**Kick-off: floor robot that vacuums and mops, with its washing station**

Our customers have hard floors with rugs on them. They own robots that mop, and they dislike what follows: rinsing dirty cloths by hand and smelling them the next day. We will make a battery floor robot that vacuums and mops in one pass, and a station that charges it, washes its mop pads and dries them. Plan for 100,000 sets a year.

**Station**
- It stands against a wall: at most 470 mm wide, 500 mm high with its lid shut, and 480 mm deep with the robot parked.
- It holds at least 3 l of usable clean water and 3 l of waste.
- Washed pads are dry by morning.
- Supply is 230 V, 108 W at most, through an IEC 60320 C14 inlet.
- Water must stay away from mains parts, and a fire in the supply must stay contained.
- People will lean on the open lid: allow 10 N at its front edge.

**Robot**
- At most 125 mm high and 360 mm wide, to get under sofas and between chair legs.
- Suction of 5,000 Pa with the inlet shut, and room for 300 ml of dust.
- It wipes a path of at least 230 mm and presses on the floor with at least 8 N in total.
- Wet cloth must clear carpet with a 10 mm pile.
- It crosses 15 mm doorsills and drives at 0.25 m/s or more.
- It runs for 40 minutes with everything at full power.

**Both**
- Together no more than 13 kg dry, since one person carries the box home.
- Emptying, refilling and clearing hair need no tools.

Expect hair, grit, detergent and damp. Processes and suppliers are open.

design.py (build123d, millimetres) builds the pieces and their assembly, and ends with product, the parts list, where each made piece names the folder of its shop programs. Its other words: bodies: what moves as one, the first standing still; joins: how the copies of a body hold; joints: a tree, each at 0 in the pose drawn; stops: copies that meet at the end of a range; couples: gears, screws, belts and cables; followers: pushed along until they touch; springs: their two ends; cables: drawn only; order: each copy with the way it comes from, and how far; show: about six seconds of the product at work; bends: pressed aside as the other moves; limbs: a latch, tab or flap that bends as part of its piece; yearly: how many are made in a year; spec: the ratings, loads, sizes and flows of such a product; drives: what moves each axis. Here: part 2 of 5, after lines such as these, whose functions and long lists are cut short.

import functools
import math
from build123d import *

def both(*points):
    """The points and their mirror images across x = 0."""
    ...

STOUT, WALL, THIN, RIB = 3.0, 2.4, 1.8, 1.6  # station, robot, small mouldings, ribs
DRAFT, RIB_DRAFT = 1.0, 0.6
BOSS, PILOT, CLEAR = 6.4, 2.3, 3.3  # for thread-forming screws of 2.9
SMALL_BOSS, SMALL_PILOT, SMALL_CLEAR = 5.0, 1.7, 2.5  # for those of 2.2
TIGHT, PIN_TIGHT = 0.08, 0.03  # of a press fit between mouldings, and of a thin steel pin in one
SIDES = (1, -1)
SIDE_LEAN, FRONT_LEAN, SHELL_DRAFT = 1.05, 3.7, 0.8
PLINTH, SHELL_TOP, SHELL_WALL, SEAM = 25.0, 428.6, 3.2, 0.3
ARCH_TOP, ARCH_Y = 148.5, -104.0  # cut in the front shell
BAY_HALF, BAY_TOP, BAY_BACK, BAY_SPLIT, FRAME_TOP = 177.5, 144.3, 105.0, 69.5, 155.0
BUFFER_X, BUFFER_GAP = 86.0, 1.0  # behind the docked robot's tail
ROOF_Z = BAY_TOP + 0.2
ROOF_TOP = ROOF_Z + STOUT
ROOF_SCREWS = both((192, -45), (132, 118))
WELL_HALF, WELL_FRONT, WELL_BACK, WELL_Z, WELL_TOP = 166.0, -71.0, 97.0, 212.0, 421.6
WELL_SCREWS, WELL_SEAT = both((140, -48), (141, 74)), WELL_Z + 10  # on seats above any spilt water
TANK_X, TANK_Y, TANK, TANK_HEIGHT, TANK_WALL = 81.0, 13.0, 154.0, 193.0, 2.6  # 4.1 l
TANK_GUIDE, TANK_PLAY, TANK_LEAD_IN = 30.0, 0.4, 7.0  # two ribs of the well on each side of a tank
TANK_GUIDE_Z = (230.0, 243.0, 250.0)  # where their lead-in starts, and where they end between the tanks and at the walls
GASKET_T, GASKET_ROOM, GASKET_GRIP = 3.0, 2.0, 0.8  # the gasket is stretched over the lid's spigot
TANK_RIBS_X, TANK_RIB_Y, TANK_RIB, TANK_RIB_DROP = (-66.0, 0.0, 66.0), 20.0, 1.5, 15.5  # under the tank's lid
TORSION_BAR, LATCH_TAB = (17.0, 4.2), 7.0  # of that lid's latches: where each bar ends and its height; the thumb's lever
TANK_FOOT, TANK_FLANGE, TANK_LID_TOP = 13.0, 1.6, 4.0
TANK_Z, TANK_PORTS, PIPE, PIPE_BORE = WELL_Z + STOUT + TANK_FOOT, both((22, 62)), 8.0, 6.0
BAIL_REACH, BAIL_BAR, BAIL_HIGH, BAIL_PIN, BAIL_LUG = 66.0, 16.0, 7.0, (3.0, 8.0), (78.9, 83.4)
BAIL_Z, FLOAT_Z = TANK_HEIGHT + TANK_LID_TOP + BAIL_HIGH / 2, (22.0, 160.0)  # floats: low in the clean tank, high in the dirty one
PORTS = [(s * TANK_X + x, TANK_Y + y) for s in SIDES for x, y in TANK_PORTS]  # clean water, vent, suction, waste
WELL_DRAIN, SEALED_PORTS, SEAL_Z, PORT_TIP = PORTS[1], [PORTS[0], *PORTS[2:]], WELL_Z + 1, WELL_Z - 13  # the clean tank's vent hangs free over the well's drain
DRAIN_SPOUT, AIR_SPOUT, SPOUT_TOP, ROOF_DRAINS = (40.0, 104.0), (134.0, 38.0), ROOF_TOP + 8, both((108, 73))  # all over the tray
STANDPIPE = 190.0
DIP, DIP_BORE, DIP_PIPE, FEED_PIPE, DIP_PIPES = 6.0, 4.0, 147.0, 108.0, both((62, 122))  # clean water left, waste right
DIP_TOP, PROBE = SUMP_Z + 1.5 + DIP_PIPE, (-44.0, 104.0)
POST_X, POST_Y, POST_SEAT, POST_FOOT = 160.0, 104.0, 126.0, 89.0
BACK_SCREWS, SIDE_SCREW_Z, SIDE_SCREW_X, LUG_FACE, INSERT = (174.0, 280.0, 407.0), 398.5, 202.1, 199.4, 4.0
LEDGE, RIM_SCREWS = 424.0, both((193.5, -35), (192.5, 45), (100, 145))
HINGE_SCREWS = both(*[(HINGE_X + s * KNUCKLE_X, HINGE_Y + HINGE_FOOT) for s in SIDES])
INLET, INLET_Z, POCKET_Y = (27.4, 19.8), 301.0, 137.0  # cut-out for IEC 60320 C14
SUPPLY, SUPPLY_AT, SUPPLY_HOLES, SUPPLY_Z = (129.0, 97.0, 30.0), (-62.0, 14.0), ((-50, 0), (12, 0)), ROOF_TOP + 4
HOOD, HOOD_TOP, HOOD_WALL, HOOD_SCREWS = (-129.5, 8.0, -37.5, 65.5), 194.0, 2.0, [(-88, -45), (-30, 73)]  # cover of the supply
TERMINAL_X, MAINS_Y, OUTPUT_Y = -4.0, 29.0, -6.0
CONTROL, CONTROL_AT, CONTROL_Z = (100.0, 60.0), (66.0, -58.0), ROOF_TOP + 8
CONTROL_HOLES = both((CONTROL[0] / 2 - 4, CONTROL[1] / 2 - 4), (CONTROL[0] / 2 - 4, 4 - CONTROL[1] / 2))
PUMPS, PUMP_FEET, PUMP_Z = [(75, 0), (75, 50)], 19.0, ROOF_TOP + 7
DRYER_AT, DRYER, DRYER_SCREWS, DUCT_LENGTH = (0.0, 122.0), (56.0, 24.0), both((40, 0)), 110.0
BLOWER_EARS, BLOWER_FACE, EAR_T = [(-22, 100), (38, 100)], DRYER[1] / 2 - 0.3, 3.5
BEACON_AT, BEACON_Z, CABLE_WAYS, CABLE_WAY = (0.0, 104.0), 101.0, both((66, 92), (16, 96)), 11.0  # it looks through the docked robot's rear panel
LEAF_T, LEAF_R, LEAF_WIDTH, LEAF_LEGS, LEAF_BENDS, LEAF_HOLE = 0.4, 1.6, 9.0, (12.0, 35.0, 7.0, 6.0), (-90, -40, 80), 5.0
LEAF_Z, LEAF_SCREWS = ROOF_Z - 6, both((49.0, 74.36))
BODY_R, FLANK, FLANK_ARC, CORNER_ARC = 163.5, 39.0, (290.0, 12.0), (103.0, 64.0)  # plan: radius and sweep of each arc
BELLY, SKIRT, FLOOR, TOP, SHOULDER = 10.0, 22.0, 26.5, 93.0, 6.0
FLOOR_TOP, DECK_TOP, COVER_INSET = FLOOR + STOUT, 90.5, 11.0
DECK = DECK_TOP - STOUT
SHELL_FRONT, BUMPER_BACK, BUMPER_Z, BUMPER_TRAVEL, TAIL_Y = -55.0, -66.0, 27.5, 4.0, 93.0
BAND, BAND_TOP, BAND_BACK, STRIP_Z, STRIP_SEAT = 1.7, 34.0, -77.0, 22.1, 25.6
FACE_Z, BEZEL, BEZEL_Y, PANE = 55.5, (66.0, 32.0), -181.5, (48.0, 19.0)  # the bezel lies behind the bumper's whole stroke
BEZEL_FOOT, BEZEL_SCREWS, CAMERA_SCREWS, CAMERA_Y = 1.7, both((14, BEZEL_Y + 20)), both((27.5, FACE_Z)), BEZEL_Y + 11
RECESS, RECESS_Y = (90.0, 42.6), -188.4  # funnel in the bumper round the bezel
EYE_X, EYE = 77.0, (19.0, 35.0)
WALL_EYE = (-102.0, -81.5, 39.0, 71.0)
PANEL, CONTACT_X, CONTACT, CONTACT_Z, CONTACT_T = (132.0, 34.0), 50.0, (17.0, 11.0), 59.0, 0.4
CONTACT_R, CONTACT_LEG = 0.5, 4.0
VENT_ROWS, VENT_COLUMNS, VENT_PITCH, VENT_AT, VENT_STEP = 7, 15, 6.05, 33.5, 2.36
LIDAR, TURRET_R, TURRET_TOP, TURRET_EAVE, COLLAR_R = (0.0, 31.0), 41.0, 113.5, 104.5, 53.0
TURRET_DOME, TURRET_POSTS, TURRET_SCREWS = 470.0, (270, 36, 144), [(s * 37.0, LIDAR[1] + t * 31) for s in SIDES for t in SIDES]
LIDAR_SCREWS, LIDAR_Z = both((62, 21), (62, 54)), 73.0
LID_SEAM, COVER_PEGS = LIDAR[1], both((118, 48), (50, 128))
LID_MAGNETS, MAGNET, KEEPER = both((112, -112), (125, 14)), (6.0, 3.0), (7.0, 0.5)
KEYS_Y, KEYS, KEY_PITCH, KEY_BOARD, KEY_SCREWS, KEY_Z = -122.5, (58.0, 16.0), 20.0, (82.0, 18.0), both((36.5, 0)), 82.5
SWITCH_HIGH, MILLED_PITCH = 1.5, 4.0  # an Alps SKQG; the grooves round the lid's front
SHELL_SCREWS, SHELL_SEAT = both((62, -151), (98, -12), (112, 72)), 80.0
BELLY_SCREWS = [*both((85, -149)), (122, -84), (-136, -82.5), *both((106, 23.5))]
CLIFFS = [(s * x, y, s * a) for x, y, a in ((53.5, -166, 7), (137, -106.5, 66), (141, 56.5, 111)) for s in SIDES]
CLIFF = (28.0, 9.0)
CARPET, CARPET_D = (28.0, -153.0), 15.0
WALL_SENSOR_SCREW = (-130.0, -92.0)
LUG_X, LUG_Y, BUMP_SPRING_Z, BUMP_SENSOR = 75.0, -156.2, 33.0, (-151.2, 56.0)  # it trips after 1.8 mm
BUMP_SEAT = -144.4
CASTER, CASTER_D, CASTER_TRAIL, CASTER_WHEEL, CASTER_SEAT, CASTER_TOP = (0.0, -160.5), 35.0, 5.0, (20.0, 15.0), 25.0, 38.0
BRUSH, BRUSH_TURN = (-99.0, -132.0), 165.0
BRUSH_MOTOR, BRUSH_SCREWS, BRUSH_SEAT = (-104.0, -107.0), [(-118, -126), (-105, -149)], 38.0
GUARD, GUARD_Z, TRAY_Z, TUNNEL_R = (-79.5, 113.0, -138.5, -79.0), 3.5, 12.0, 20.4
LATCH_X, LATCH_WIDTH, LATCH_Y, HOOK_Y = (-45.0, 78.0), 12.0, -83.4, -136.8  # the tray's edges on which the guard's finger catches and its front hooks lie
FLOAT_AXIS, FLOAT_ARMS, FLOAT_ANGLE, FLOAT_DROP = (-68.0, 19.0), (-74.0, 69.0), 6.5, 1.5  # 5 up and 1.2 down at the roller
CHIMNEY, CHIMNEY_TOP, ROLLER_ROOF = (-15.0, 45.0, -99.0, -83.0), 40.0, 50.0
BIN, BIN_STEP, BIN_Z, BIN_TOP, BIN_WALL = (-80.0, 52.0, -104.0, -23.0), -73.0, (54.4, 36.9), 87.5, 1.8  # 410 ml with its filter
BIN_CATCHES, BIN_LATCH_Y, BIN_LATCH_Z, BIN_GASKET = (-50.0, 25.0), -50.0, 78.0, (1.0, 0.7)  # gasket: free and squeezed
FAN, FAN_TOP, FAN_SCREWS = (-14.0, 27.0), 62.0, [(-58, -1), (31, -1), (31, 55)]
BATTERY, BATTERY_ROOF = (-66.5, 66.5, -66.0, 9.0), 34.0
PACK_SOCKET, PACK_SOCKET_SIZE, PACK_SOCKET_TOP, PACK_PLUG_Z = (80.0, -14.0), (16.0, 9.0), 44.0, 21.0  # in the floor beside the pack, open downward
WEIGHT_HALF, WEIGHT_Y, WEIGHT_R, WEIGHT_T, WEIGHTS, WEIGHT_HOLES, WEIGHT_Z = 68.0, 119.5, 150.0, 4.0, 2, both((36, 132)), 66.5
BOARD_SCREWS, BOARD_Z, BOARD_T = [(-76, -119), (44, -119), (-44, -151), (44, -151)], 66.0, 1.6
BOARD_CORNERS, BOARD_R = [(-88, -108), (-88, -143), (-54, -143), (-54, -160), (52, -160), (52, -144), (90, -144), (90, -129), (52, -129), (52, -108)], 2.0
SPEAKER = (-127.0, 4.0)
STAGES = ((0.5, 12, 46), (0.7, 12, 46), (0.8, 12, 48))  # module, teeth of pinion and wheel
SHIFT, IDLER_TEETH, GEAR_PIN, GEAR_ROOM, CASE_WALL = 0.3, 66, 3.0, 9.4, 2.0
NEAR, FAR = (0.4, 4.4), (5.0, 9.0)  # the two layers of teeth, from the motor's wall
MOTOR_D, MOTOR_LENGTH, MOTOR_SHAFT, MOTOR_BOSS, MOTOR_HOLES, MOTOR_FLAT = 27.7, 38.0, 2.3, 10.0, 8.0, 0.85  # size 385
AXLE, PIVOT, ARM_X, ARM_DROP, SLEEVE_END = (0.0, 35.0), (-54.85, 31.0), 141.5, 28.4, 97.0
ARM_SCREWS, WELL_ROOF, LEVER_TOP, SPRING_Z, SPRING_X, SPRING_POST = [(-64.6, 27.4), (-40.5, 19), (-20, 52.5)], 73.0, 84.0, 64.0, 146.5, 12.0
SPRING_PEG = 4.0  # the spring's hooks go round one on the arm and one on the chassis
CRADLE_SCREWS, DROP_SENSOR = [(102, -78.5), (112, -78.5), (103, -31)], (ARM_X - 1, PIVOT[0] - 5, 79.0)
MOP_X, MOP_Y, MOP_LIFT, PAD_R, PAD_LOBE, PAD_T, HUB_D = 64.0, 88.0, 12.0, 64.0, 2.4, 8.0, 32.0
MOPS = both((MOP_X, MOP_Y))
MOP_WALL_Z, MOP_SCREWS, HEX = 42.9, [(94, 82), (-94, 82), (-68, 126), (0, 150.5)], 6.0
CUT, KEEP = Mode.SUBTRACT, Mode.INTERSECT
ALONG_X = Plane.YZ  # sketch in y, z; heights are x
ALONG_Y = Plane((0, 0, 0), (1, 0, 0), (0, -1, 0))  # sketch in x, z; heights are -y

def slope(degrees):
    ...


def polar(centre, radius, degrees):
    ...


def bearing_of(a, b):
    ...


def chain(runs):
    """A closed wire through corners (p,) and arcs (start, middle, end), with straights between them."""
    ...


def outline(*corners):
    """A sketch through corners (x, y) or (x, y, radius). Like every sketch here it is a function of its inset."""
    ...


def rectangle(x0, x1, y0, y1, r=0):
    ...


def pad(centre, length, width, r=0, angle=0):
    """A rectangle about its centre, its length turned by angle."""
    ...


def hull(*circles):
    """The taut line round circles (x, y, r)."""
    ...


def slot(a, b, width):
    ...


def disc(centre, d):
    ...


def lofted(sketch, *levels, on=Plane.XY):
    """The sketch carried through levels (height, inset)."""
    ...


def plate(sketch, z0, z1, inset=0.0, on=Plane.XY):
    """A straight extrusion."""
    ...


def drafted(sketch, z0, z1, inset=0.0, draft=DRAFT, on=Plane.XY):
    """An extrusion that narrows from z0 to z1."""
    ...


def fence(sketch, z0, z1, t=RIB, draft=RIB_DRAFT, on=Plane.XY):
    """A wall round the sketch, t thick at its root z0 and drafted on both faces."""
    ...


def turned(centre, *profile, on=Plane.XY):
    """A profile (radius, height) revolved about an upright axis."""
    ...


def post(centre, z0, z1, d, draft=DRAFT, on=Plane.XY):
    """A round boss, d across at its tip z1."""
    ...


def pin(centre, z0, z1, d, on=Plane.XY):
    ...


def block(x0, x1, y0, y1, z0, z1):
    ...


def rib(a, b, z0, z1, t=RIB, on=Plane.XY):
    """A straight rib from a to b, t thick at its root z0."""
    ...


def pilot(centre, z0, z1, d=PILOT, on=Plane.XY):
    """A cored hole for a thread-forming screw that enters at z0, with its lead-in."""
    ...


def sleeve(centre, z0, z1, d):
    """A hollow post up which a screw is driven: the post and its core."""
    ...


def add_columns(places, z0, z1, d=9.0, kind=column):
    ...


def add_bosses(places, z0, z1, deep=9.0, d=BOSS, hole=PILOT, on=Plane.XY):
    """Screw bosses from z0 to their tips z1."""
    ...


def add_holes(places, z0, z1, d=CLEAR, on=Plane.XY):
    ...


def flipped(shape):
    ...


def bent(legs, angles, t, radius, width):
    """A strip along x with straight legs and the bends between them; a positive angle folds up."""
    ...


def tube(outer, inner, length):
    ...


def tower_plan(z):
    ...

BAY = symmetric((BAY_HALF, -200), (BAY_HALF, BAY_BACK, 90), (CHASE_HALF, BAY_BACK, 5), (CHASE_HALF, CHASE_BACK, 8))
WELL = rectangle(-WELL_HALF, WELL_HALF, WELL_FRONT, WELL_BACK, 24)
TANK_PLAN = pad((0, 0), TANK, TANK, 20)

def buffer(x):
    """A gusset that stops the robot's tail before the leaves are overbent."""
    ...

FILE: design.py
def make_bay_roof():
    pumps = [(x, y + s * PUMP_FEET) for x, y in PUMPS for s in SIDES]
    from_above = both((POST_X, POST_FOOT)) + [(DRYER_AT[0] + x, DRYER_AT[1] + y) for x, y in DRYER_SCREWS] + HOOD_SCREWS
    supply = [(SUPPLY_AT[0] + x, SUPPLY_AT[1] + y) for x, y in SUPPLY_HOLES]
    with BuildPart() as roof:
        add(plate(tower_plan(ROOF_TOP), ROOF_Z, ROOF_TOP, SHELL_WALL + 0.6))
        add([block(s * 181, s * 220, -110, -75, 140, 150) for s in SIDES], mode=CUT)
        add(fence(BAY, ROOF_Z + 0.5, BAY_SPLIT + 0.2, 3.2))
        add(block(-220, 220, -210, ARCH_Y + 0.3, 0, 150), mode=CUT)
        add([rib((s * x, -70), (s * x, 80), ROOF_Z + 1, ROOF_TOP + 12, 2) for s in SIDES for x in (162, 180)] + [rib((-134, y), (134, y), ROOF_Z + 1, ROOF_TOP + 12, 2) for y in (-97, 83)])
        add([buffer(s * BUFFER_X) for s in SIDES])
        add_columns(WELL_SCREWS, ROOF_Z, WELL_SEAT, 11)
        add_bosses([(CONTROL_AT[0] + x, CONTROL_AT[1] + y) for x, y in CONTROL_HOLES], ROOF_Z + 1, CONTROL_Z, 8.5)
        add_bosses(pumps, ROOF_Z + 1, PUMP_Z, 8)
        add([post(p, ROOF_Z + 1, ROOF_Z - 6, BOSS) for p in from_above])
        add([pilot(p, ROOF_TOP, ROOF_Z - 7) for p in from_above], mode=CUT)
        add([post(p, ROOF_Z + 1, ROOF_TOP + 3, BOSS) for p in LEAF_SCREWS])
        add_bosses(LEAF_SCREWS, ROOF_Z + 1, LEAF_Z, 13)
        add_columns([BEACON_AT], ROOF_TOP, BEACON_Z, 7.6)
        add([post(p, ROOF_Z + 1, z, DIP) for p in (DRAIN_SPOUT, AIR_SPOUT) for z in (SPOUT_TOP, ROOF_Z - 4)])
        add_holes([DRAIN_SPOUT, AIR_SPOUT], 130, 160, 3.8)
        add([post(p, ROOF_Z + 1, SUPPLY_Z, 11.4) for p in supply] + [rib((SUPPLY_AT[0] + s * 58, SUPPLY_AT[1] - 44), (SUPPLY_AT[0] + s * 58, SUPPLY_AT[1] + 44), ROOF_Z + 1, SUPPLY_Z, 2) for s in SIDES])  # stand-offs
        add([post(p, ROOF_Z, SUPPLY_Z - STOUT, 6.6) for p in supply], mode=CUT)
        add([post(p, ROOF_Z + 1, ROOF_TOP + 2, DIP + 3.6) for p in DIP_PIPES] + [post(p, ROOF_Z + 1, ROOF_Z - 6, DIP + 3.6) for p in DIP_PIPES])
        add_holes(DIP_PIPES, 130, 160, DIP + 0.1)
        add(post((PROBE[0] - 10, PROBE[1]), ROOF_Z + 1, ROOF_Z - 6, BOSS))
        add([pilot((PROBE[0] - 10, PROBE[1]), ROOF_TOP, ROOF_Z - 7), plate(pad(PROBE, 9, 4, 1.5), 140, 150)], mode=CUT)
        add([plate(pad(p, 5, 18, 2), 140, 150) for p in both(*[(x, 137) for x in range(90, 131, 10)])], mode=CUT)  # air from the rear shell's vents to the dryer and the supply
        add_holes(ROOF_SCREWS + supply, 140, 155)
        add_holes(ROOF_DRAINS, 140, 150, 6)
        add_holes(CABLE_WAYS, 140, 150, CABLE_WAY)  # they pass the leads' plugs
        add(plate(pad(DRYER_AT, DRYER[0] + 1, DRYER[1] + 1, 4), 140, 150), mode=CUT)
    return roof.part


def make_supply_cover():
    """Keeps drips off the mains supply and a fire in it; its slots face away from the hoses."""
    x0, x1, y0, y1 = HOOD
    plan = rectangle(*HOOD, 3)
    slots = [pad((x, y0 - 1), 3.6, 8) for x in (-118, -106, -70, -58, -46, -34, -22, -10)] + [pad((x0 - 1, y), 8, 3.6) for y in range(-22, 51, 12)]
    with BuildPart() as cover:
        add(drafted(plan, ROOF_TOP, HOOD_TOP, -HOOD_WALL))
        add([plate(pad(p, 10, 14, 3), ROOF_TOP, ROOF_TOP + WALL) for p in HOOD_SCREWS])
        add(drafted(plan, ROOF_TOP, HOOD_TOP - HOOD_WALL), mode=CUT)
        add([drafted(s, ROOF_TOP - 1, HOOD_TOP - 8) for s in slots], mode=CUT)
        add([drafted(way, ROOF_TOP - 1, HOOD_TOP - 3.5) for way in (pad((TERMINAL_X, y1 + 1), 9, 8), pad((x1 + 1, OUTPUT_Y - 8), 8, 12))], mode=CUT)  # for the mains lead and the 24 V pair
        add_holes(HOOD_SCREWS, 140, 155)
    return cover.part


def make_back_frame():
    """Two posts for the rear shell, and between them the wall that parts the tanks from the mains wiring."""
    foot, top = ROOF_TOP, WELL_TOP - STOUT
    wall = outline((-POST_X, WELL_Z - 8), (POST_X, WELL_Z - 8), (POST_X, top - 1), (-POST_X, top - 1))
    with BuildPart() as frame:
        add(plate(wall, -POST_Y - STOUT, -POST_Y, on=ALONG_Y))
        add([rib((s * 52, z), (s * POST_X, z), -POST_Y - 1, -POST_Y - 11, 2, ALONG_Y) for s in SIDES for z in (228, 262, 330, 364, 396)])
        for x, y in both((POST_X, POST_FOOT)):
            channel = rectangle(x - 9, x + 9, foot, top)
            add(drafted(channel, -POST_Y, -POST_Y - 12, 0, RIB_DRAFT, ALONG_Y))
            add(drafted(channel, -POST_Y - 12, -POST_Y - STOUT, 2.2, RIB_DRAFT, ALONG_Y), mode=CUT)
            add([drafted(rectangle(x - 6, x + 6, foot - 1, foot + STOUT + 0.15), -POST_Y - 1, 4 - y, 0, 0.55, ALONG_Y) - block(x - 9, x + 9, 70, 110, 140, foot), block(x - 5, x + 5, POST_Y, POST_Y + STOUT, top - 1, top + 2)])
            add(plate(slot((x, y), (x, y - 10), CLEAR), foot - 1, foot + 5), mode=CUT)
            add_bosses([(x, z) for z in BACK_SCREWS], -POST_Y - 1, -POST_SEAT, 19.5, on=ALONG_Y)
        add(fence(pad((0, INLET_Z), 42, 32, 4), -POST_Y - 1, STOUT + 0.5 - POCKET_Y, 2.2, on=ALONG_Y) - drafted(pad((-11, INLET_Z - 17), 12, 10), -POCKET_Y, -POST_Y, on=ALONG_Y))  # box round the inlet's terminals
        add_bosses([(x, ROOF_TOP + z) for x, z in BLOWER_EARS], -POST_Y - 1, BLOWER_FACE - DRYER_AT[1], 7, on=ALONG_Y)
    return frame.part


# ---------------------------------------------------------------- station: water and air
def tank_guides():
    """Ribs that centre each tank before its spigots meet their seals; spilt water passes them under the skirt."""
    straight, between, top = TANK_GUIDE_Z
    fit = lambda z: (TANK_Z + TANK_HEIGHT - z) * slope(RIB_DRAFT) - TANK_PLAY
    funnel = lofted(TANK_PLAN, (WELL_Z, fit(WELL_Z)), (straight, fit(straight)), (top, fit(straight) - TANK_LEAD_IN))
    xs, ys = [s * TANK_X + t * TANK_GUIDE for s in SIDES for t in SIDES], [TANK_Y + t * TANK_GUIDE for t in SIDES]
    ribs = [rib((x, WELL_FRONT), (x, WELL_BACK), WELL_Z + 1, top, 2) for x in xs] + [rib((s * TANK_X, y), (s * WELL_HALF, y), WELL_Z + 1, top, 2) for s in SIDES for y in ys]
    ribs += [rib((-TANK_X, y), (TANK_X, y), WELL_Z + 1, between, 2) for y in ys]
    return [guide for r in ribs for guide in r.cut(*[Pos(s * TANK_X, TANK_Y) * funnel for s in SIDES]).solids()]


def make_tank_well():
    flange = WELL_TOP - STOUT
    with BuildPart() as well:
        add(plate(tower_plan(WELL_TOP), flange, WELL_TOP, 6) - block(-220, 220, -170, WELL_FRONT - 10, 400, 430))
        add([block(s * 191.6, s * 220, -9, 9, 400, 430) for s in SIDES], mode=CUT)
        add(drafted(WELL, WELL_TOP, WELL_Z, -STOUT))
        add([rib((s * (WELL_HALF - 3), y), (s * 188, y), flange + 1, flange - 70, 2.6) for s in SIDES for y in (-22, 20, 60)])
        add(drafted(WELL, WELL_TOP, WELL_Z + STOUT) - tank_guides(), mode=CUT)
        add([rib((x, WELL_FRONT + 18), (x, 56), WELL_Z + 1, TANK_Z - 4, 2) for x in (-120, -42, 42, 120)])
        add(rib((0, WELL_FRONT + 10), (0, WELL_BACK - 10), WELL_Z + 1, WELL_Z + 25, 2.4))
        add([turned(p, (0, WELL_Z + 1), (9.2, WELL_Z + 1), (9, SEAL_Z - 2), (3.3, SEAL_Z - 2), (3, PORT_TIP), (0, PORT_TIP)) for p in PORTS])
        add([post(p, WELL_Z + 2, SEAL_Z + 11, 18) for p in SEALED_PORTS] + [post(p, WELL_Z + 2, WELL_SEAT + STOUT, 12.6) for p in WELL_SCREWS])
        add([turned(p, (0, SEAL_Z + 12), (7.11, SEAL_Z + 12), (7, SEAL_Z), (1.9, SEAL_Z), (1.8, PORT_TIP - 1), (0, PORT_TIP - 1)) for p in PORTS], mode=CUT)
        add([turned(p, (0, WELL_Z), (6.2, WELL_Z), (3.9, WELL_Z + 2.6), (3.7, WELL_SEAT), (0, WELL_SEAT)) for p in WELL_SCREWS], mode=CUT)
        add_holes(WELL_SCREWS, WELL_Z, WELL_SEAT + 4)
        add_holes(RIM_SCREWS, 410, 430)
        add_holes(HINGE_SCREWS, 410, 430)
        add([block(s * POST_X - 5.2, s * POST_X + 5.2, POST_Y - 0.2, POST_Y + STOUT + 0.2, 410, 430) for s in SIDES], mode=CUT)
    return well.part


def make_port_seal():
    with BuildPart() as seal:
        add(turned((0, 0), (PIPE / 2 + 0.6, 0), (7.3, 0), (7.4, 10), (PIPE / 2 + 1, 10), (PIPE / 2 - 0.3, 7), (PIPE / 2 - 0.3, 5)))
    return seal.part


def make_tank():
    """It stands on a skirt that reaches below its spigots, and hangs by two lugs in its bail."""
    inner, outer = BAIL_LUG
    lug = outline((-10, TANK_HEIGHT - 2.4), (10, TANK_HEIGHT - 2.4), (5, BAIL_Z + 5, 4.5), (-5, BAIL_Z + 5, 4.5))
    with BuildPart() as tank:
        add(drafted(TANK_PLAN, TANK_HEIGHT, -TANK_FOOT, 0, RIB_DRAFT))
        add(plate(TANK_PLAN, TANK_HEIGHT - 2.4, TANK_HEIGHT, -TANK_FLANGE))
        for s in SIDES:
            add(block(-9, 9, s * TANK / 2, s * (inner + 1), TANK_HEIGHT - 2.4, TANK_HEIGHT))
            add(plate(lug, s * inner - 9, s * inner + 9, on=ALONG_Y) & rib((-12, -s * (inner + outer) / 2), (12, -s * (inner + outer) / 2), TANK_HEIGHT - 2.4, BAIL_Z + 6, outer - inner))
        add([drafted(TANK_PLAN, TANK_HEIGHT, TANK_WALL, TANK_WALL, RIB_DRAFT), drafted(TANK_PLAN, -TANK_FOOT, 0, 4.1, RIB_DRAFT)], mode=CUT)
        add([drafted(pad((0, 0), 2 * TANK, 70, 0, a), -TANK_FOOT, 4 - TANK_FOOT, 0, 10) for a in (0, 90)], mode=CUT)  # spilt water passes under the skirt
        add([post(p, 1, 10, PIPE + 3.6) for p in TANK_PORTS] + [post((0, 0), 1, -TANK_FOOT, 4.5)])
        add_holes(TANK_PORTS, -1, 11, PIPE + 0.1)
        add([pin((0, BAIL_Z), s * (inner - 1), s * (outer + 1), BAIL_PIN[0] - PIN_TIGHT, ALONG_Y) for s in SIDES], mode=CUT)
    return tank.part


def make_tank_bail():
    """Folded onto the lid, along x from its pins."""
    high, gap = BAIL_HIGH / 2, BAIL_LUG[1] + 0.2
    frame = lambda reach, half, r: outline((-10, -half), (reach, -half, r), (reach, half, r), (-10, half))
    outer, lean = frame(BAIL_REACH, gap + STOUT, 16), high * slope(DRAFT)
    with BuildPart() as bail:
        add(lofted(outer, (-high, lean), (0, 0), (high, lean)))
        add(lofted(frame(BAIL_REACH - BAIL_BAR, gap, 3), (-high, -lean), (0, 0), (high, -lean)).fuse(block(-12, -5, -90, 90, -5, 5)), mode=CUT)
        add(plate(slot((0, 0), (2 * BAIL_REACH, 0), BAIL_HIGH + 0.02), -90, 90, on=ALONG_Y), mode=KEEP)
        add(drafted(rectangle(BAIL_REACH - BAIL_BAR + THIN, BAIL_REACH - THIN, -gap - 1, gap + 1, 2), -high, high - WALL) & drafted(outer, -high, high, THIN), mode=CUT)
        add_holes([(0, 0)], -90, 90, BAIL_PIN[0] + 0.25, ALONG_Y)
    return bail.part

def make_tank_lid():
    """Its latches only press the gasket; ribs carry their pull round the rim and bear the suction. The dishes give fingers room under the bail."""
    dishes = [pad((s * 42, 0), 36, 60, 8) for s in SIDES]
    edge, top, reach = TANK / 2 + TANK_FLANGE, TANK_LID_TOP, TANK / 2
    stays = [((x, -reach), (x, reach)) for x in TANK_RIBS_X] + [((-reach, s * TANK_RIB_Y), (reach, s * TANK_RIB_Y)) for s in SIDES]
    with BuildPart() as lid:
        add(plate(TANK_PLAN, GASKET_ROOM, top, -TANK_FLANGE))
        add(drafted(TANK_PLAN, 2, -5, TANK_WALL + 0.3) - drafted(TANK_PLAN, 2, -5, TANK_WALL + 2.1, -DRAFT))
        add([drafted(d, 2, -16, -2) for d in dishes])
        add([rib(a, b, 2, -TANK_RIB_DROP, TANK_RIB) & drafted(TANK_PLAN, 2, -TANK_RIB_DROP, TANK_WALL + 0.8, 8) for a, b in stays])
        add([drafted(d, top, -14) for d in dishes], mode=CUT)
        for s in SIDES:  # latches that rock on torsion bars, and hook under the tank's flange
            latch = ((0.25, top), (0.4, top + LATCH_TAB), (1.7, top + LATCH_TAB), (1.8, top), (1.7, -6), (0.5, -6), (-0.6, -3), (-0.6, -2.45), (0.1, -2.45))
            add(block(s * (edge - 1), s * (edge + 1.8), -24, 24, GASKET_ROOM, top))
            add(drafted(rectangle(s * (edge + 0.25), s * (edge + 1.8), -24, 24), top, GASKET_ROOM + TORSION_BAR[1], 0, 3))
            add(plate(outline(*[(s * (edge + x), z) for x, z in latch]), -12, 12, on=ALONG_Y))
            add(block(s * (edge - 1), s * (edge + 0.25), -TORSION_BAR[0], TORSION_BAR[0], 1, top + 0.5), mode=CUT)
    return lid.part


def make_tank_gasket():
    with BuildPart() as gasket:
        add(plate(TANK_PLAN, 0, GASKET_T, GASKET_GRIP - 1.0))
        add(plate(TANK_PLAN, 0, GASKET_T, TANK_WALL + 0.3 + GASKET_GRIP), mode=CUT)
    return gasket.part


def make_pipe(d, bore, length):
    with BuildPart() as pipe:
        add(tube(d, bore, length))
    return pipe.part


def make_standpipe():
    return make_pipe(PIPE, PIPE_BORE, STANDPIPE)


def make_dip_pipe():
    return make_pipe(DIP, DIP_BORE, DIP_PIPE)


def make_feed_pipe():
    return make_pipe(DIP, DIP_BORE, FEED_PIPE)


DRYER_MOUTH = rectangle(-22, 22, 2.4 - DUCT_LENGTH, 17 - DUCT_LENGTH, 2)


def make_dryer_duct():
    """Its closed foot turns the air forward, and vanes spread it to both pads."""
    plan = pad((0, 0), *DRYER, 4)
    with BuildPart() as duct:
        add(drafted(plan, 0, -DUCT_LENGTH, 0, RIB_DRAFT))
        add(drafted(pad((0, 0), DRYER[0] + 4, DRYER[1] + 4, 3), 0, 30))
        add(plate(slot(*DRYER_SCREWS, 10), 0, STOUT))
        add(drafted(plan, 2, 2 - DUCT_LENGTH, 2, RIB_DRAFT), mode=CUT)
        add(plate(DRYER_MOUTH, 5, 20, on=ALONG_Y), mode=CUT)
        add([rib((s * x, 5), (s * (x + 5), -6), 1 - DUCT_LENGTH, 16 - DUCT_LENGTH) for s in SIDES for x in (3, 13)])
        add(drafted(pad((0, 0), DRYER[0] - 0.4, DRYER[1] - 0.4, 1), 30, 2, 0, RIB_DRAFT), mode=CUT)
        add_holes(DRYER_SCREWS, -1, 4)
        add(drafted(pad((-DRYER[0] / 2, 0), 8, 6), 30, 8), mode=CUT)  # for the heater's leads
    return duct.part


def make_charging_leaf():
    with BuildPart() as leaf:
        add(bent(LEAF_LEGS, LEAF_BENDS, LEAF_T, LEAF_R, LEAF_WIDTH))
        add_holes([(LEAF_HOLE, 0)], -1, 1)
    return leaf.part


def make_control_board():
    with BuildPart() as board:
        add(plate(pad((0, 0), *CONTROL, 2), 0, BOARD_T))
        add_holes(CONTROL_HOLES, 0, BOARD_T, 3.2)
    return board.part


# ---------------------------------------------------------------- robot: plan and covers
def plan_arcs():
    """Centre, radius, first and last bearing of the arcs from the left flank round the nose's half."""
    arcs, centre, radius, start = [], (0, -FLANK), BODY_R, 0
    for r, sweep in (FLANK_ARC, CORNER_ARC):
        centre, radius = polar(centre, radius - r, start), r
        arcs.append((centre, r, start, start - sweep))
        start -= sweep
    r = polar(centre, radius, start)[0] / math.cos(math.radians(start))
    return arcs + [(polar(centre, radius - r, start), r, start, -180 - start)]


def body_plan(inset=0.0):
    *side, nose = plan_arcs()
    other = [((-c[0], c[1]), r, -180 - b, -180 - a) for c, r, a, b in side[::-1]]
    return chain([tuple(polar(c, r - inset, b + f * (a - b)) for f in (0, 0.5, 1)) for c, r, a, b in [((0, 0), BODY_R, 180, 0), *side, nose, *other][::-1]])


def on_plan(bearing, inset):
    """The point of the nose's left half that faces this way."""
    centre, r = next((c, r) for c, r, a, b in plan_arcs() if bearing >= b)
    return polar(centre, r - inset, bearing)


def skin(inset, z0, z1, edge=0.0):
    """The drafted wall, with a rounded top edge."""
    solid = lofted(body_plan, *[(z, inset + (z - SKIRT) * slope(SHELL_DRAFT)) for z in (z0, z1)])
    return solid.fillet(edge, solid.edges().group_by(Axis.Z)[-1]) if edge else solid


def shell_room():
    return skin(WALL, SKIRT - 3, TOP - WALL + 0.1, SHOULDER - WALL)


STRIP_SCREWS = both(on_plan(-82.3, 5.0), on_plan(-51, 5.0))
NOSE_R = plan_arcs()[-1][1]
EYE_BEARING = math.degrees(math.asin(EYE_X / NOSE_R)) - 90
CONTACT_BEARING = math.degrees(math.acos(CONTACT_X / BODY_R))


def upright(point, bearing):
    """The plane through a point of the wall that faces this way, with its y up."""
    return Plane((*point, 0), (*polar((0, 0), 1, bearing + 90), 0), (*polar((0, 0), 1, bearing), 0))


def vent_holes(side):
    """Cored along x by a slide, and so a little oval on the wall"""
    holes = []
    for row in range(VENT_ROWS):
        off = row - VENT_ROWS // 2
        count = VENT_COLUMNS - abs(off) % 2
        for k in range(count):
            along = k - (count - 1) / 2
            d, bearing = max(4.2 - 0.62 * abs(off) - 0.034 * along**2 * (3.4 - abs(off)) / 3, 2.1), VENT_AT + along * VENT_STEP
            x, y = polar((0, 0), BODY_R - 0.5, bearing)
            holes.append(pin((y, FACE_Z + off * VENT_PITCH), side * (x - 8), side * (x + 5), round(d * math.cos(math.radians(bearing)) ** 0.5, 1), ALONG_X))
    return holes


PANEL_OPENING = pad((0, FACE_Z), *PANEL, 5)
BIN_PLAN = rectangle(*BIN, 9)
KEYS_PLAN = slot(*both(((KEYS[0] - KEYS[1]) / 2, 0)), KEYS[1])


def milled_edge():
    """Fine grooves in the deck, between the lid and the bumper."""
    grooves = []
    for centre, r, first, last in plan_arcs():
        count = round(math.radians(first - last) * (r - COVER_INSET) / MILLED_PITCH)
        grooves += [(polar(centre, r - COVER_INSET + 1.4, a), a) for a in (first + (last - first) * (k + 0.5) / count for k in range(count)) if a >= -90]
    return [plate(pad((s * x, y), 4, 1.6, 0, 90 + s * (a - 90)), DECK_TOP - 0.6, TOP) for (x, y), a in grooves if y < BUMPER_BACK - 5 for s in (SIDES if x > 1 else SIDES[:1])]


def make_upper_shell():
    with BuildPart() as shell:
        add(skin(0, SKIRT, TOP, SHOULDER))
        add(shell_room(), mode=CUT)
        add([block(-170, 170, -200, SHELL_FRONT, 0, 100), block(-170, 170, TAIL_Y, 200, 0, FLOOR)], mode=CUT)
        lap = skin(3.1, FLOOR_TOP + 1, DECK_TOP - 0.3, 3) - skin(4.7, SKIRT, DECK, 1.6)  # reaches under the bumper
        add(lap & block(-170, 170, BUMPER_BACK - 2.5, SHELL_FRONT + 1.6, 0, 100))
        add((skin(1, FLOOR_TOP + 1, TOP - 1, 5) - skin(4, SKIRT, DECK + 1, 2)) & block(-170, 170, SHELL_FRONT, SHELL_FRONT + 1.6, 0, 100))
        add(drafted(body_plan, TOP - 1, DECK, COVER_INSET - 2.7) - block(-170, 170, -200, BUMPER_BACK - 2.5, 0, 100))
        add(lofted(body_plan, (DECK, 7.6), (DECK_TOP, COVER_INSET - 0.8)) - block(-170, 170, BUMPER_BACK, 200, 0, 100))  # its edge leaves the bumper its travel
        add(block(-170, 170, -200, SHELL_FRONT, DECK_TOP, 100), mode=CUT)
        add(drafted(body_plan, TOP + 1, DECK_TOP, COVER_INSET - 0.35), mode=CUT)
        add([post(p, DECK + 0.5, DECK_TOP - MAGNET[1] - 1.6, MAGNET[0] + 3.4) for p in LID_MAGNETS])
        add_holes(LID_MAGNETS, DECK_TOP - MAGNET[1], TOP, MAGNET[0] + 0.1)
        add([post(p, DECK + 0.5, 84.2, 8.4) for p in TURRET_SCREWS])
        add([post(p, DECK_TOP + 1, 86, SMALL_BOSS + 0.3) for p in TURRET_SCREWS], mode=CUT)
        add_bosses(SHELL_SCREWS, DECK + 0.5, SHELL_SEAT, 8.4)
        add_holes(TURRET_SCREWS, 80, 92, SMALL_CLEAR)
        add_bosses([(x, KEYS_Y + y) for x, y in KEY_SCREWS], DECK + 0.5, KEY_Z + BOARD_T, 7, SMALL_BOSS, SMALL_PILOT)
        add_holes(COVER_PEGS, 80, 92, 3)
        add_holes([LIDAR], 80, 92, 2 * TURRET_R - 7)
        add([plate(BIN_PLAN, 80, 92, -0.6), plate(KEYS_PLAN, 80, 92, -0.2).moved(Pos(0, KEYS_Y))], mode=CUT)
        add([plate(pad((x, BIN_LATCH_Y), 9, 21, 1), 80, 92) for x in BIN[:2]] + milled_edge(), mode=CUT)
        add(drafted(PANEL_OPENING, -140, -170, 0.08, -RIB_DRAFT, ALONG_Y), mode=CUT)
        add([hole for s in SIDES for hole in vent_holes(s)], mode=CUT)
    return shell.part


def make_robot_lid():
    """Magnets hold it, and it lifts off the bin."""
    with BuildPart() as lid:
        add(lofted(body_plan, (DECK_TOP, COVER_INSET), (TOP - 0.6, COVER_INSET + 0.05), (TOP, COVER_INSET + 0.8)))
        add([block(-170, 170, LID_SEAM - SEAM / 2, 200, 80, 100), plate(KEYS_PLAN, 80, 100, -0.5).moved(Pos(0, KEYS_Y))], mode=CUT)
        add_holes([LIDAR], 80, 100, 2 * COLLAR_R + 0.6)
        add_holes(LID_MAGNETS, 80, DECK_TOP + KEEPER[1], KEEPER[0] + 0.2)
    return lid.part


def make_rear_cover():
    with BuildPart() as cover:
        add(lofted(body_plan, (DECK_TOP, COVER_INSET), (TOP - 0.6, COVER_INSET + 0.05), (TOP, COVER_INSET + 0.8)))
        add(block(-170, 170, -200, LID_SEAM + SEAM / 2, 80, 100), mode=CUT)
        add_holes([LIDAR], 80, 100, 2 * COLLAR_R + 0.6)
        add([turned(p, (0, DECK_TOP + 1), (1.4, DECK_TOP + 1), (1.35, DECK - 0.3), (1.1, DECK - 1), (0, DECK - 1)) for p in COVER_PEGS])
    return cover.part


def make_turret_cap():
    r, eave = TURRET_R, TURRET_EAVE
    dome = lambda drop, *radii: tuple((x, 0, TURRET_TOP - TURRET_DOME + math.sqrt((TURRET_DOME - drop) ** 2 - x * x)) for x in radii)
    crown = chain([dome(0, 0, 20, r - 3.5), (*dome(0, r - 3.5), (r - 1.2, 0, TURRET_TOP - 2.5), (r - 0.1, 0, TURRET_TOP - 4.8)),
                   ((r, 0, eave),), ((r - 2.2, 0, eave),), ((r - 2.6, 0, TURRET_TOP - 4.2),), dome(2.2, r - 4.2, 20, 0)])
    stay = outline((r - 3.4, DECK_TOP), (r + 1.5, DECK_TOP), (r + 1.5, TOP - 1), (r + 0.7, TOP - 1), (r + 0.4, eave + 0.6), (r - 1, eave + 0.6), (r - 1, TURRET_TOP - 3.8), (r - 3.8, TURRET_TOP - 3))
    with BuildPart() as cap:
        add(Solid.revolve(Face(crown), 360, Axis.Z).moved(Pos(*LIDAR)))
        add(turned(LIDAR, (r + 0.9, DECK_TOP), (COLLAR_R, DECK_TOP), (COLLAR_R - 0.1, TOP + 0.1), (r + 6, TOP + 0.3), (r + 5, TOP + 0.9), (r + 3, TOP + 0.9), (r + 0.85, TOP - 0.8)))
        for bearing in TURRET_POSTS:
            add((plate(stay, -2, 2, on=ALONG_Y) & rib((30, 0), (50, 0), TURRET_TOP, DECK_TOP - 1, 3.7)).moved(Pos(*LIDAR) * Rot(0, 0, bearing)))
        add_bosses(TURRET_SCREWS, DECK_TOP + 0.5, 86, 6.2, SMALL_BOSS, SMALL_PILOT)
    return cap.part


def make_key_strip():
    seat = DECK - KEY_Z - BOARD_T
    with BuildPart() as keys:
        add(lofted(KEYS_PLAN, (0, -0.6), (seat, -0.5)))
        add(lofted(KEYS_PLAN, (seat, 0), (seat + 5.2, 0.1), (seat + 5.9, 0.8)))
        add(drafted(KEYS_PLAN, 0, seat + 4.8, 1.6), mode=CUT)  # leaves a skin that gives
        add([post((k * KEY_PITCH, 0), seat + 5.2, SWITCH_HIGH + 0.3, 3.6) for k in (-1, 0, 1)])  # plungers, just clear of the soldered switches
        add([block(s * KEY_PITCH / 2 - 0.5, s * KEY_PITCH / 2 + 0.5, -4, 4, seat + 5.6, 12) for s in SIDES], mode=CUT)
    return keys.part


def make_key_board():
    with BuildPart() as board:
        add(plate(pad((0, 0), *KEY_BOARD, 2), 0, BOARD_T))
        add_holes(KEY_SCREWS, 0, BOARD_T, 2.4)
    return board.part


def bumper_room():
    return skin(WALL, BUMPER_Z - 3, DECK_TOP + 0.2, SHOULDER - WALL)


def eye_plane(side):
    x, y = on_plan(EYE_BEARING, (FACE_Z - SKIRT) * slope(SHELL_DRAFT))
    return upright((side * x, y), -90 + side * (EYE_BEARING + 90))


def recess(wall):
    """The funnel that leads in to the camera's bezel."""
    ring = lambda size, r, y: pad((0, FACE_Z), *size, r)(-wall).moved(ALONG_Y.offset(-y).location)
    throat = (BEZEL[0] + 2, BEZEL[1] + 2)
    return Solid.make_loft([ring(throat, 8, BEZEL_Y + (0 if wall else 3)), ring([v + 0.1 for v in throat], 8, BEZEL_Y - 1), ring(RECESS, 11, RECESS_Y)], ruled=True)


def make_bumper():
    y0, y1, z0, z1 = WALL_EYE
    band = lofted(body_plan, (BUMPER_Z, -BAND + 0.5), (BUMPER_Z + 1, -BAND), (BAND_TOP - 1.2, -BAND + 0.15), (BAND_TOP, 0.8))
    with BuildPart() as bumper:
        add(skin(0, BUMPER_Z, TOP, SHOULDER))
        add(band & plate(outline((-200, BUMPER_Z - 1), (BAND_BACK, BUMPER_Z - 1, 3), (BAND_BACK - 0.3, BAND_TOP + 1, 3.6), (-200, BAND_TOP + 1)), -170, 170, on=ALONG_X))
        add([bumper_room(), plate(body_plan, DECK, TOP + 1, 6.6), block(-170, 170, BUMPER_BACK, 200, 0, 100)], mode=CUT)
        add_bosses(STRIP_SCREWS, BUMPER_Z + 7, BUMPER_Z, 8, SMALL_BOSS + 0.4, SMALL_PILOT)
        add(recess(2.2) & skin(1, 30, 85))
        add(recess(0), mode=CUT)
        for s in SIDES:
            add(plate(pad((s * EYE_X, FACE_Z), *EYE, 5), 168, 190, on=ALONG_Y), mode=CUT)
            scoop = lambda z, inward, more: rectangle(-s * (EYE[0] / 2 + inward), s * (EYE[0] / 2 + 0.7 + more), FACE_Z - EYE[1] / 2 - more, FACE_Z + EYE[1] / 2 + more, 5.3)().moved(eye_plane(s).offset(z).location)
            add(Solid.make_loft([scoop(-1.3, 1.5, 0.3), scoop(0.4, 24, 1.9)], ruled=True), mode=CUT)
        add(plate(rectangle(y0, y1, z0, z1, 6), -170, -150, on=ALONG_X), mode=CUT)
        half, side = (y1 - y0) / 2, upright((-158.4, (y0 + y1) / 2), 190.3)
        bevel = lambda z, ahead, more: rectangle(-half - 0.7 - more, half + ahead, z0 - 0.3 - more, z1 + 0.3 + more, 6.4 + more / 2)().moved(side.offset(z).location)
        add(Solid.make_loft([bevel(-1.6, 0.7, 0), bevel(0.6, 22, 4)], ruled=True), mode=CUT)
    return bumper.part


def make_eye_window():
    with BuildPart() as pane:
        add(plate(pad((EYE_X, FACE_Z), EYE[0] - 0.04, EYE[1] - 0.3, 5), 168, 190, on=ALONG_Y))
        add(plate(pad((0, FACE_Z), 40, 50), -2.6, -1.35, on=eye_plane(1)), mode=KEEP)
    return pane.part


def make_bumper_strip():
    arms = [p for p in BELLY_SCREWS if p[1] < -140]
    with BuildPart() as strip:
        add(drafted(body_plan, STRIP_Z, BUMPER_Z, 0.1))
        add(drafted(body_plan, BUMPER_Z + 1, STRIP_Z + 2.2, 2.3) - [post(p, STRIP_Z, BUMPER_Z, 7.6) for p in STRIP_SCREWS], mode=CUT)
        add([drafted(body_plan, 30, 20, 7.86), drafted(rectangle(-170, 170, BUMPER_BACK - 0.16, 200), 30, 20), drafted(rectangle(-154, 154, -90, -60), 30, 20)], mode=CUT)
        for s, (x, y) in zip(SIDES, arms):
            add(plate(hull((x, y, 8), (s * 74, y - 11, 3.5), (s * 76, y - 24, 3), (s * 92, y - 17, 3)), STRIP_Z, STRIP_Z + 2.2))
            add(rib((s * LUG_X - 3.5, LUG_Y - 1.2), (s * LUG_X + 3.5, LUG_Y - 1.2), STRIP_Z + 1, 37, 2.6))
            add(rib((s * LUG_X, LUG_Y - 7), (s * LUG_X, LUG_Y - 0.3), STRIP_Z + 1, BUMP_SENSOR[1] + 5, 2.4))  # flag for the bumper's sensor
            add(drafted(slot((x, y), (x, y - BUMPER_TRAVEL), 13.6), STRIP_Z + 1, FLOOR - 0.2))  # slides on a post of the bottom cover
            add(drafted(slot((x, y), (x, y - BUMPER_TRAVEL), 10.14), 20, 30, 0, RIB_DRAFT), mode=CUT)
        add([post(p, STRIP_Z - 1, STRIP_SEAT, 4.6) for p in STRIP_SCREWS], mode=CUT)
        add_holes(STRIP_SCREWS, 20, 30, SMALL_CLEAR)
    return strip.part


def make_camera_bezel():
    face, front, back = pad((0, FACE_Z), *BEZEL, 7), -BEZEL_Y, -BEZEL_Y - 15
    bottom = FACE_Z - BEZEL[1] / 2
    with BuildPart() as bezel:
        add(lofted(face, (back, 0), (front - 0.8, 0.25), (front, 1), on=ALONG_Y))
        add(drafted(face, back, front - 2.6, THIN, on=ALONG_Y), mode=CUT)
        add(plate(pad((0, FACE_Z), *PANE, 2.5), front - 1.4, front + 1, -0.05, ALONG_Y), mode=CUT)
        add(plate(pad((0, FACE_Z), *PANE, 2.5), back + 4, front, 1.5, ALONG_Y), mode=CUT)
        add(plate(pad((0, bottom + 3.6), 22, 3.4, 0.5), front - 0.3, front + 1, on=ALONG_Y), mode=CUT)  # seat of the badge
        add_bosses(CAMERA_SCREWS, front - 2, -CAMERA_Y, 8, SMALL_BOSS, SMALL_PILOT, ALONG_Y)
        for x, y in BEZEL_SCREWS:
            add(drafted(rectangle(x - 4.5, x + 4.5, bottom - 0.05, bottom + BEZEL_FOOT + 0.05), back + 0.5, -y - 4.5, 0, RIB_DRAFT, ALONG_Y))
        add_holes(BEZEL_SCREWS, 30, 45)
    return bezel.part


def make_camera_window():
    with BuildPart() as pane:
        add(plate(pad((0, 0), *PANE, 2.5), 0, 1.2))
    return pane.part


def make_rear_panel():
    """Black, but clear to infrared, like the two eye windows."""
    with BuildPart() as panel:
        add(drafted(PANEL_OPENING, -140, -170, 0, RIB_DRAFT, ALONG_Y) & skin(0.4, 30, 80))
        add(drafted(PANEL_OPENING, -135, -170, -2.5, on=ALONG_Y) & skin(WALL + 0.03, 30, 80))
        add(skin(WALL + 1.3, 28, 82), mode=CUT)
        add(drafted(pad((0, FACE_Z - 12), PANEL[0] - 5, 6.5, 3), -140, -170, 0.4, -DRAFT, ALONG_Y) - skin(1.6, 30, 80), mode=CUT)  # scoop along the lower edge
        add([drafted(pad((s * CONTACT_X, CONTACT_Z), 24, 18, 2.5), -140, -170, 0.3, -DRAFT, ALONG_Y) - skin(1.0, 30, 80) for s in SIDES], mode=CUT)
        add([plate(pad((s * (CONTACT_X - 0.9), CONTACT_Z), CONTACT[0] + 0.8, CONTACT[1]), -170, -135, on=ALONG_Y) for s in SIDES], mode=CUT)
    return panel.part


CONTACT_LEGS = (CONTACT_LEG, CONTACT[1] - 2 * (CONTACT_R + CONTACT_T), CONTACT_LEG)


def make_charging_contact():
    with BuildPart() as contact:
        add(bent(CONTACT_LEGS, (90, 90), CONTACT_T, CONTACT_R, CONTACT[0]))
    return contact.part


WHEEL_GAP = outline((113, -58.5, 3), (138, -58.5, 2), (138, -71, 3), (154.5, -71, 4), (154.5, 23, 4), (142, 34.5, 4), (113, 34.5, 4))


def make_bottom_cover():
    rim = lambda lift, inset: lofted(body_plan, (BELLY + lift, 27 + inset * 0.3), (SKIRT - 3 + lift * 0.75, 5.2 + inset * 0.8), (SKIRT - 1.3 + lift * 0.4, 3.05 + inset), (SKIRT - 0.1 + lift * 0.1, 3 + inset))
    mops = [drafted(disc(p, 2 * PAD_R + 12), 5, 30, 0, RIB_DRAFT) for p in MOPS]
    guards = [drafted(disc(p, 2 * PAD_R + 16), 5, 30, 0, 1.2) for p in MOPS]
    with BuildPart() as cover:
        add(rim(0, 0))
        cups = [post(p, BELLY, FLOOR, 9.6, RIB_DRAFT) for p in BELLY_SCREWS]
        add(rim(WALL, WALL).cut(*guards), mode=CUT)
        add([cup & rim(0.8, 0.8).fuse(block(-160, 160, -180, 60, SKIRT - 1, 30)) for cup in cups])
        add([rib((x, FLOAT_AXIS[0] - 4), (x, FLOAT_AXIS[0] + 4), BELLY + 1, FLOAT_AXIS[1] - 2.1, 2.4) for x in (FLOAT_ARMS[0] - 4, FLOAT_ARMS[1] + 4)])
        add([rib(p, polar(p, 7, bearing_of(p, mop)), BELLY + 1, SKIRT - 0.6, 6.6) for p, mop in zip(BELLY_SCREWS[4:], MOPS)])
        add([*mops, block(-170, 170, TAIL_Y - 5, 200, 0, 40), block(-MOP_X, MOP_X, MOP_Y - 24, 200, 0, 40)], mode=CUT)
        add([post(p, BELLY - 1, FLOOR - 2.2, 6.2, RIB_DRAFT) for p in BELLY_SCREWS], mode=CUT)
        add_holes(BELLY_SCREWS, 20, 30)
        gap = drafted(WHEEL_GAP, 5, 30, -0.3)
        add([gap, flipped(gap), drafted(rectangle(*GUARD, 4), 5, 30, -1.2)], mode=CUT)
        add([drafted(pad((x, GUARD[3] + 2), 19, 8, 2), 5, 30) for x in LATCH_X], mode=CUT)  # finger room at the guard's latches
        add([drafted(pad((x, y), CLIFF[0] + 2, CLIFF[1] + 2, 2, a), 5, 30, -0.2) for x, y, a in CLIFFS], mode=CUT)
        add([post(CASTER, 5, 30, CASTER_D + 1.5), post(CARPET, 5, 30, CARPET_D + 1), post(BRUSH, 5, 30, 19)], mode=CUT)
        add(turned(BRUSH, (0, BELLY - 1), (29, BELLY - 1), (25, BELLY + 0.8), (0, BELLY + 0.8)), mode=CUT)  # dish over the side brush
    return cover.part


# ---------------------------------------------------------------- robot: chassis
SLEEVE_R = MOTOR_D / 2 + 2.2
WHEEL_WELL = outline((112.5, -37.5, 1), (136.5, -37.5, 1), (136.5, -73.5, 1), (154.5, -73.5, 5), (154.5, 23, 4), (141, 38, 4), (112.5, 38, 4))
MOTOR_POCKET = outline((87.5, -72, 2), (140, -72, 2), (140, -35), (114, -35), (111, -37.7), (87.5, -37.7, 2))
ROLLER_WELL = outline((-82, -141, 3), (117, -141, 3), (117, -88, 3), (90, -88, 3), (90, -77, 3), (-82, -77, 3))
BATTERY_BAY, MOTOR_WAY = rectangle(*BATTERY, 1), 91.2


def sleeve_r(x):
    return SLEEVE_R - (ARM_X - CASE_WALL - x) * slope(RIB_DRAFT)


def saddle(x0, x1, radius, top=49):
    """A rib across the motor's pocket, with a half-round seat that opens downward."""
    web = rib(((x0 + x1) / 2, PIVOT[0] - SLEEVE_R - 2), ((x0 + x1) / 2, PIVOT[0] + SLEEVE_R + (2 if x1 < 110 else 1)), top + 1, PIVOT[1] + 4, x1 - x0)
    return web - pin(PIVOT, x0 - 1, x1 + 1, 2 * radius, ALONG_X)

def make_chassis():
    y, z = PIVOT
    wells = [drafted(WHEEL_WELL, FLOOR, WELL_ROOF + WALL, -2.2, RIB_DRAFT), drafted(MOTOR_POCKET, FLOOR, 49 + WALL, -2.2)]
    rooms = [drafted(WHEEL_WELL, FLOOR - 1, WELL_ROOF, 0, RIB_DRAFT), drafted(MOTOR_POCKET, FLOOR - 1, 49)]
    inside = [saddle(98, 100.4, sleeve_r(100) + 0.15), saddle(128, 130.4, sleeve_r(130) + 0.15), saddle(94.4, 96.7, MOTOR_D / 2 - 0.5)]
    inside += [post((SPRING_X, SPRING_POST), WELL_ROOF + 1, SPRING_Z - 3, SPRING_PEG), rib((SPRING_X, SPRING_POST), (SPRING_X, 32.5), WELL_ROOF + 1, SPRING_Z + 2)]  # the spring's post, tied to the rear wall down to the hook
    lever = block(ARM_X - CASE_WALL - 0.5, ARM_X + 0.5, y - 4, y + 27, WELL_ROOF - 1, WELL_ROOF + 4)
    ways = [plate(pad((MOTOR_WAY, y), 5.6, 13, 0.8), 45, 55)]  # passes the wheel motor's plug
    windows = [pad((x, y), *CLIFF, 1, a) for x, y, a in CLIFFS] + [pad(PACK_SOCKET, *PACK_SOCKET_SIZE, 1, 90)]
    x0, x1, y0, y1 = BIN
    with BuildPart() as chassis:
        add(plate(body_plan, FLOOR, FLOOR_TOP, WALL + 0.3) - block(-170, 170, -200, SHELL_FRONT, 0, 40))
        add(plate(body_plan, FLOOR, FLOOR_TOP, 7.2))
        add((drafted(body_plan, FLOOR + 1, 35, WALL + 0.5) - drafted(body_plan, FLOOR, 36, WALL + 2.3, -DRAFT)) - block(-170, 170, -200, 66, 0, 40))
        add([*wells, *map(flipped, wells), drafted(ROLLER_WELL, FLOOR, ROLLER_ROOF + WALL, -2.2), drafted(BATTERY_BAY, FLOOR, BATTERY_ROOF + WALL, -3)])
        add(fence(rectangle(x0, x1, y0, y1 + 30, 9), FLOOR + 1, DECK - 0.2, 2.9, 0.55) - block(-100, 100, y1 - 4, 50, 0, 100))  # well of the bin
        add([rib((x, -60), (x, -30), BATTERY_ROOF + 1, BIN_Z[1]) for x in (-55, 35)] + [rib((x, -100), (x, -80), ROLLER_ROOF + 1, BIN_Z[0]) for x in (-55, -25)])
        add([*rooms, *map(flipped, rooms), drafted(ROLLER_WELL, FLOOR - 1, ROLLER_ROOF), drafted(BATTERY_BAY, FLOOR - 1, BATTERY_ROOF, -0.8)], mode=CUT)
        add([*inside, *map(flipped, inside)])
        add([lever, flipped(lever), *ways, *map(flipped, ways)], mode=CUT)
        add(fence(BATTERY_BAY, FLOOR + 1, 16, 2.0) - drafted(BATTERY_BAY, 10, 40, -1, 0.5) - block(-80, 80, -70, -56, 0, 30) - block(-80, 80, 2, 20, 0, 30)
            - drafted(pad((BATTERY[1], PACK_SOCKET[1]), 12, 14), 15, FLOOR))
        for x in (FLOAT_ARMS[0] - 4, FLOAT_ARMS[1] + 4):  # forks for the roller tray's pivots
            add(rib((x, FLOAT_AXIS[0] - 4.6), (x, FLOAT_AXIS[0] + 4.6), FLOOR + 1, FLOAT_AXIS[1] - 2, 2.6) - plate(slot(FLOAT_AXIS, (FLOAT_AXIS[0], 0), 4.2), x - 2, x + 2, on=ALONG_X))
        add([rib((s * 92, -22), (s * 92, 60), FLOOR + 1, 35) for s in SIDES] + [rib((s * (LUG_X + t * 4.1), LUG_Y + 5), (s * (LUG_X + t * 4.1), -142.5), FLOOR + 1, 35) for s in SIDES for t in SIDES])
        add([rib((s * 68, y), (s * 111, y), FLOOR + 1, 44, 2) for s in SIDES for y in (2, 37)])
        add([rib((-92, y), (92, y), FLOOR + 1, 34, 2) for y in (29, 45)])
        add_columns(SHELL_SCREWS, FLOOR, SHELL_SEAT, 9.8, sleeve)
        add_columns(LIDAR_SCREWS, FLOOR, LIDAR_Z, 8)
        add_columns(FAN_SCREWS[:2], BATTERY_ROOF, FAN_TOP - 2, 8)
        add_columns(FAN_SCREWS[2:], FLOOR, FAN_TOP - 2, 8)
        add_columns(BOARD_SCREWS[2:], FLOOR, BOARD_Z, 8)
        add_bosses(BOARD_SCREWS[:2], ROLLER_ROOF + 1, BOARD_Z, 14)
        face = y0 + 0.05 + (BIN_TOP - ROLLER_ROOF) * slope(DRAFT)
        add([drafted(rectangle(x - 1.2, x + 1.2, y0 - 1.5, face), ROLLER_ROOF + 0.01, 80) for x in BIN_CATCHES])  # hold the bin against the filter's seal
        add([drafted(pad((x, y0 - 1), 15, 8), DECK, 81) for x in BIN_CATCHES] + [drafted(pad((x, BIN_LATCH_Y), 12, 21), DECK, BIN_LATCH_Z - 7) for x in (x0, x1)], mode=CUT)
        add_bosses(MOP_SCREWS, FLOOR + 1, MOP_WALL_Z - CASE_WALL, 13)
        add_bosses(BRUSH_SCREWS, FLOOR + 1, BRUSH_SEAT, 10)
        add_bosses(BEZEL_SCREWS + [WALL_SENSOR_SCREW], FLOOR + 1, FACE_Z - BEZEL[1] / 2, 11.5)
        add([post(p, FLOOR + 1, 35, BOSS) for p in BELLY_SCREWS + both(*CRADLE_SCREWS)])
        add([pilot(p, FLOOR, 36) for p in BELLY_SCREWS + both(*CRADLE_SCREWS)], mode=CUT)
        add([drafted(rectangle(s * (LUG_X - 3), s * (LUG_X + 3), BUMP_SEAT, -142), FLOOR + 1, ROLLER_ROOF + WALL, 0, RIB_DRAFT) for s in SIDES])  # seats of the bumper's springs
        add_bosses(both((LUG_X, BUMP_SENSOR[0] + 10)), ROLLER_ROOF + 1, BUMP_SENSOR[1], 7, SMALL_BOSS, SMALL_PILOT)
        add_bosses(both((DROP_SENSOR[0], DROP_SENSOR[1] - 10)), WELL_ROOF + 1, DROP_SENSOR[2], 7, SMALL_BOSS, SMALL_PILOT)
        add([post(CASTER, FLOOR + 1, CASTER_TOP, 10.4), post(CASTER, FLOOR + 1, CASTER_SEAT, 10.4), post(CARPET, FLOOR + 1, 32, CARPET_D + 3.2)])
        add([drafted(window, FLOOR + 1, 30.5, -1.5) for window in windows])
        add(fence(disc(SPEAKER, 28.4), WELL_ROOF + 1, WELL_ROOF + 6))
        add_holes([SPEAKER, *[polar(SPEAKER, 7, a) for a in range(0, 360, 60)]], WELL_ROOF - 1, WELL_ROOF + 3, 4)  # it sounds through the wheel's well
        add([plate(window, 20, 35) for window in windows], mode=CUT)
        add([pin(CASTER, 20, 40, 6.3), pin(CARPET, 20, 35, CARPET_D), pin(BRUSH, 20, 35, 18.6), *[pin(p, 20, 30, HUB_D + 3) for p in MOPS]], mode=CUT)
        add([block(s * LUG_X - 3.8, s * LUG_X + 3.8, LUG_Y - 7, LUG_Y + BUMPER_TRAVEL + 0.1, 20, FLOOR_TOP + 0.1) for s in SIDES], mode=CUT)
        add([plate(slot(p, (p[0], p[1] + BUMPER_TRAVEL), 8.6), 20, 30) for p in STRIP_SCREWS], mode=CUT)
        add([plate(rectangle(*CHIMNEY, 3), 45, 53, 1), plate(rectangle(57, 116, -131, -89, 3), 45, 53)], mode=CUT)
    return chassis.part


def make_counterweight():
    with BuildPart() as weight:
        add(pin((0, 0), 0, WEIGHT_T, 2 * WEIGHT_R))
        add(block(-WEIGHT_HALF, WEIGHT_HALF, WEIGHT_Y, WEIGHT_R + 1, 0, WEIGHT_T), mode=KEEP)
        fillet(weight.edges().filter_by(Axis.Z), 3)
        add_holes(WEIGHT_HOLES, 0, WEIGHT_T, 4)
    return weight.part


def make_main_board():
    with BuildPart() as board:
        add(plate(outline(*[(*p, BOARD_R) for p in BOARD_CORNERS]), 0, BOARD_T))
        add_holes(BOARD_SCREWS, 0, BOARD_T, 3.2)
    return board.part


# ---------------------------------------------------------------- gears
def teeth(module, count, shift=0.0):
    """A sketch of involute teeth at 20 degrees, one of them centred on +x."""
    pitch, pressure = module * count / 2, math.radians(20)
    base, root, tip = pitch * math.cos(pressure), pitch - module * (1.25 - shift), pitch + module * (0.95 + shift)
    involute = lambda a: math.tan(a) - a
    thickness = module * (math.pi / 2 + 2 * shift * math.tan(pressure) - 0.08)
    half = lambda r: math.degrees(thickness / 2 / pitch + involute(pressure) - involute(math.acos(min(base / r, 1))))
    radii, runs = (root, (max(root, base) + tip) / 2, tip), []
    for k in range(count):
        runs += [tuple(polar((0, 0), r, 360 * k / count - half(r)) for r in radii), tuple(polar((0, 0), r, 360 * k / count + half(r)) for r in radii[::-1])]
    return lambda inset=0.0: chain(runs)


def add_wheel(module, count, layer, hub, shift=-SHIFT):
    """A toothed rim on a web."""
    add(plate(teeth(module, count, shift), *layer))
    rim = module * (count / 2 - 1.55) - 1.7
    add([turned((0, 0), (hub, z), (rim, z), (rim - 0.2, z + way), (hub + 0.2, z + way)) for z, way in ((layer[0], 1), (layer[1], -1))], mode=CUT)


def shaft_hole():
    """Tight on a motor's shaft, and keyed by its flat."""
    return pin((0, 0), 0, 12, MOTOR_SHAFT - 0.04) - block(MOTOR_FLAT - 0.02, 2, -2, 2, -1, 13)


def make_motor_pinion():
    with BuildPart() as pinion:
        add(plate(teeth(*STAGES[0][:2], SHIFT), NEAR[0] - 0.1, NEAR[1] + 0.4))
        add(shaft_hole(), mode=CUT)
    return pinion.part
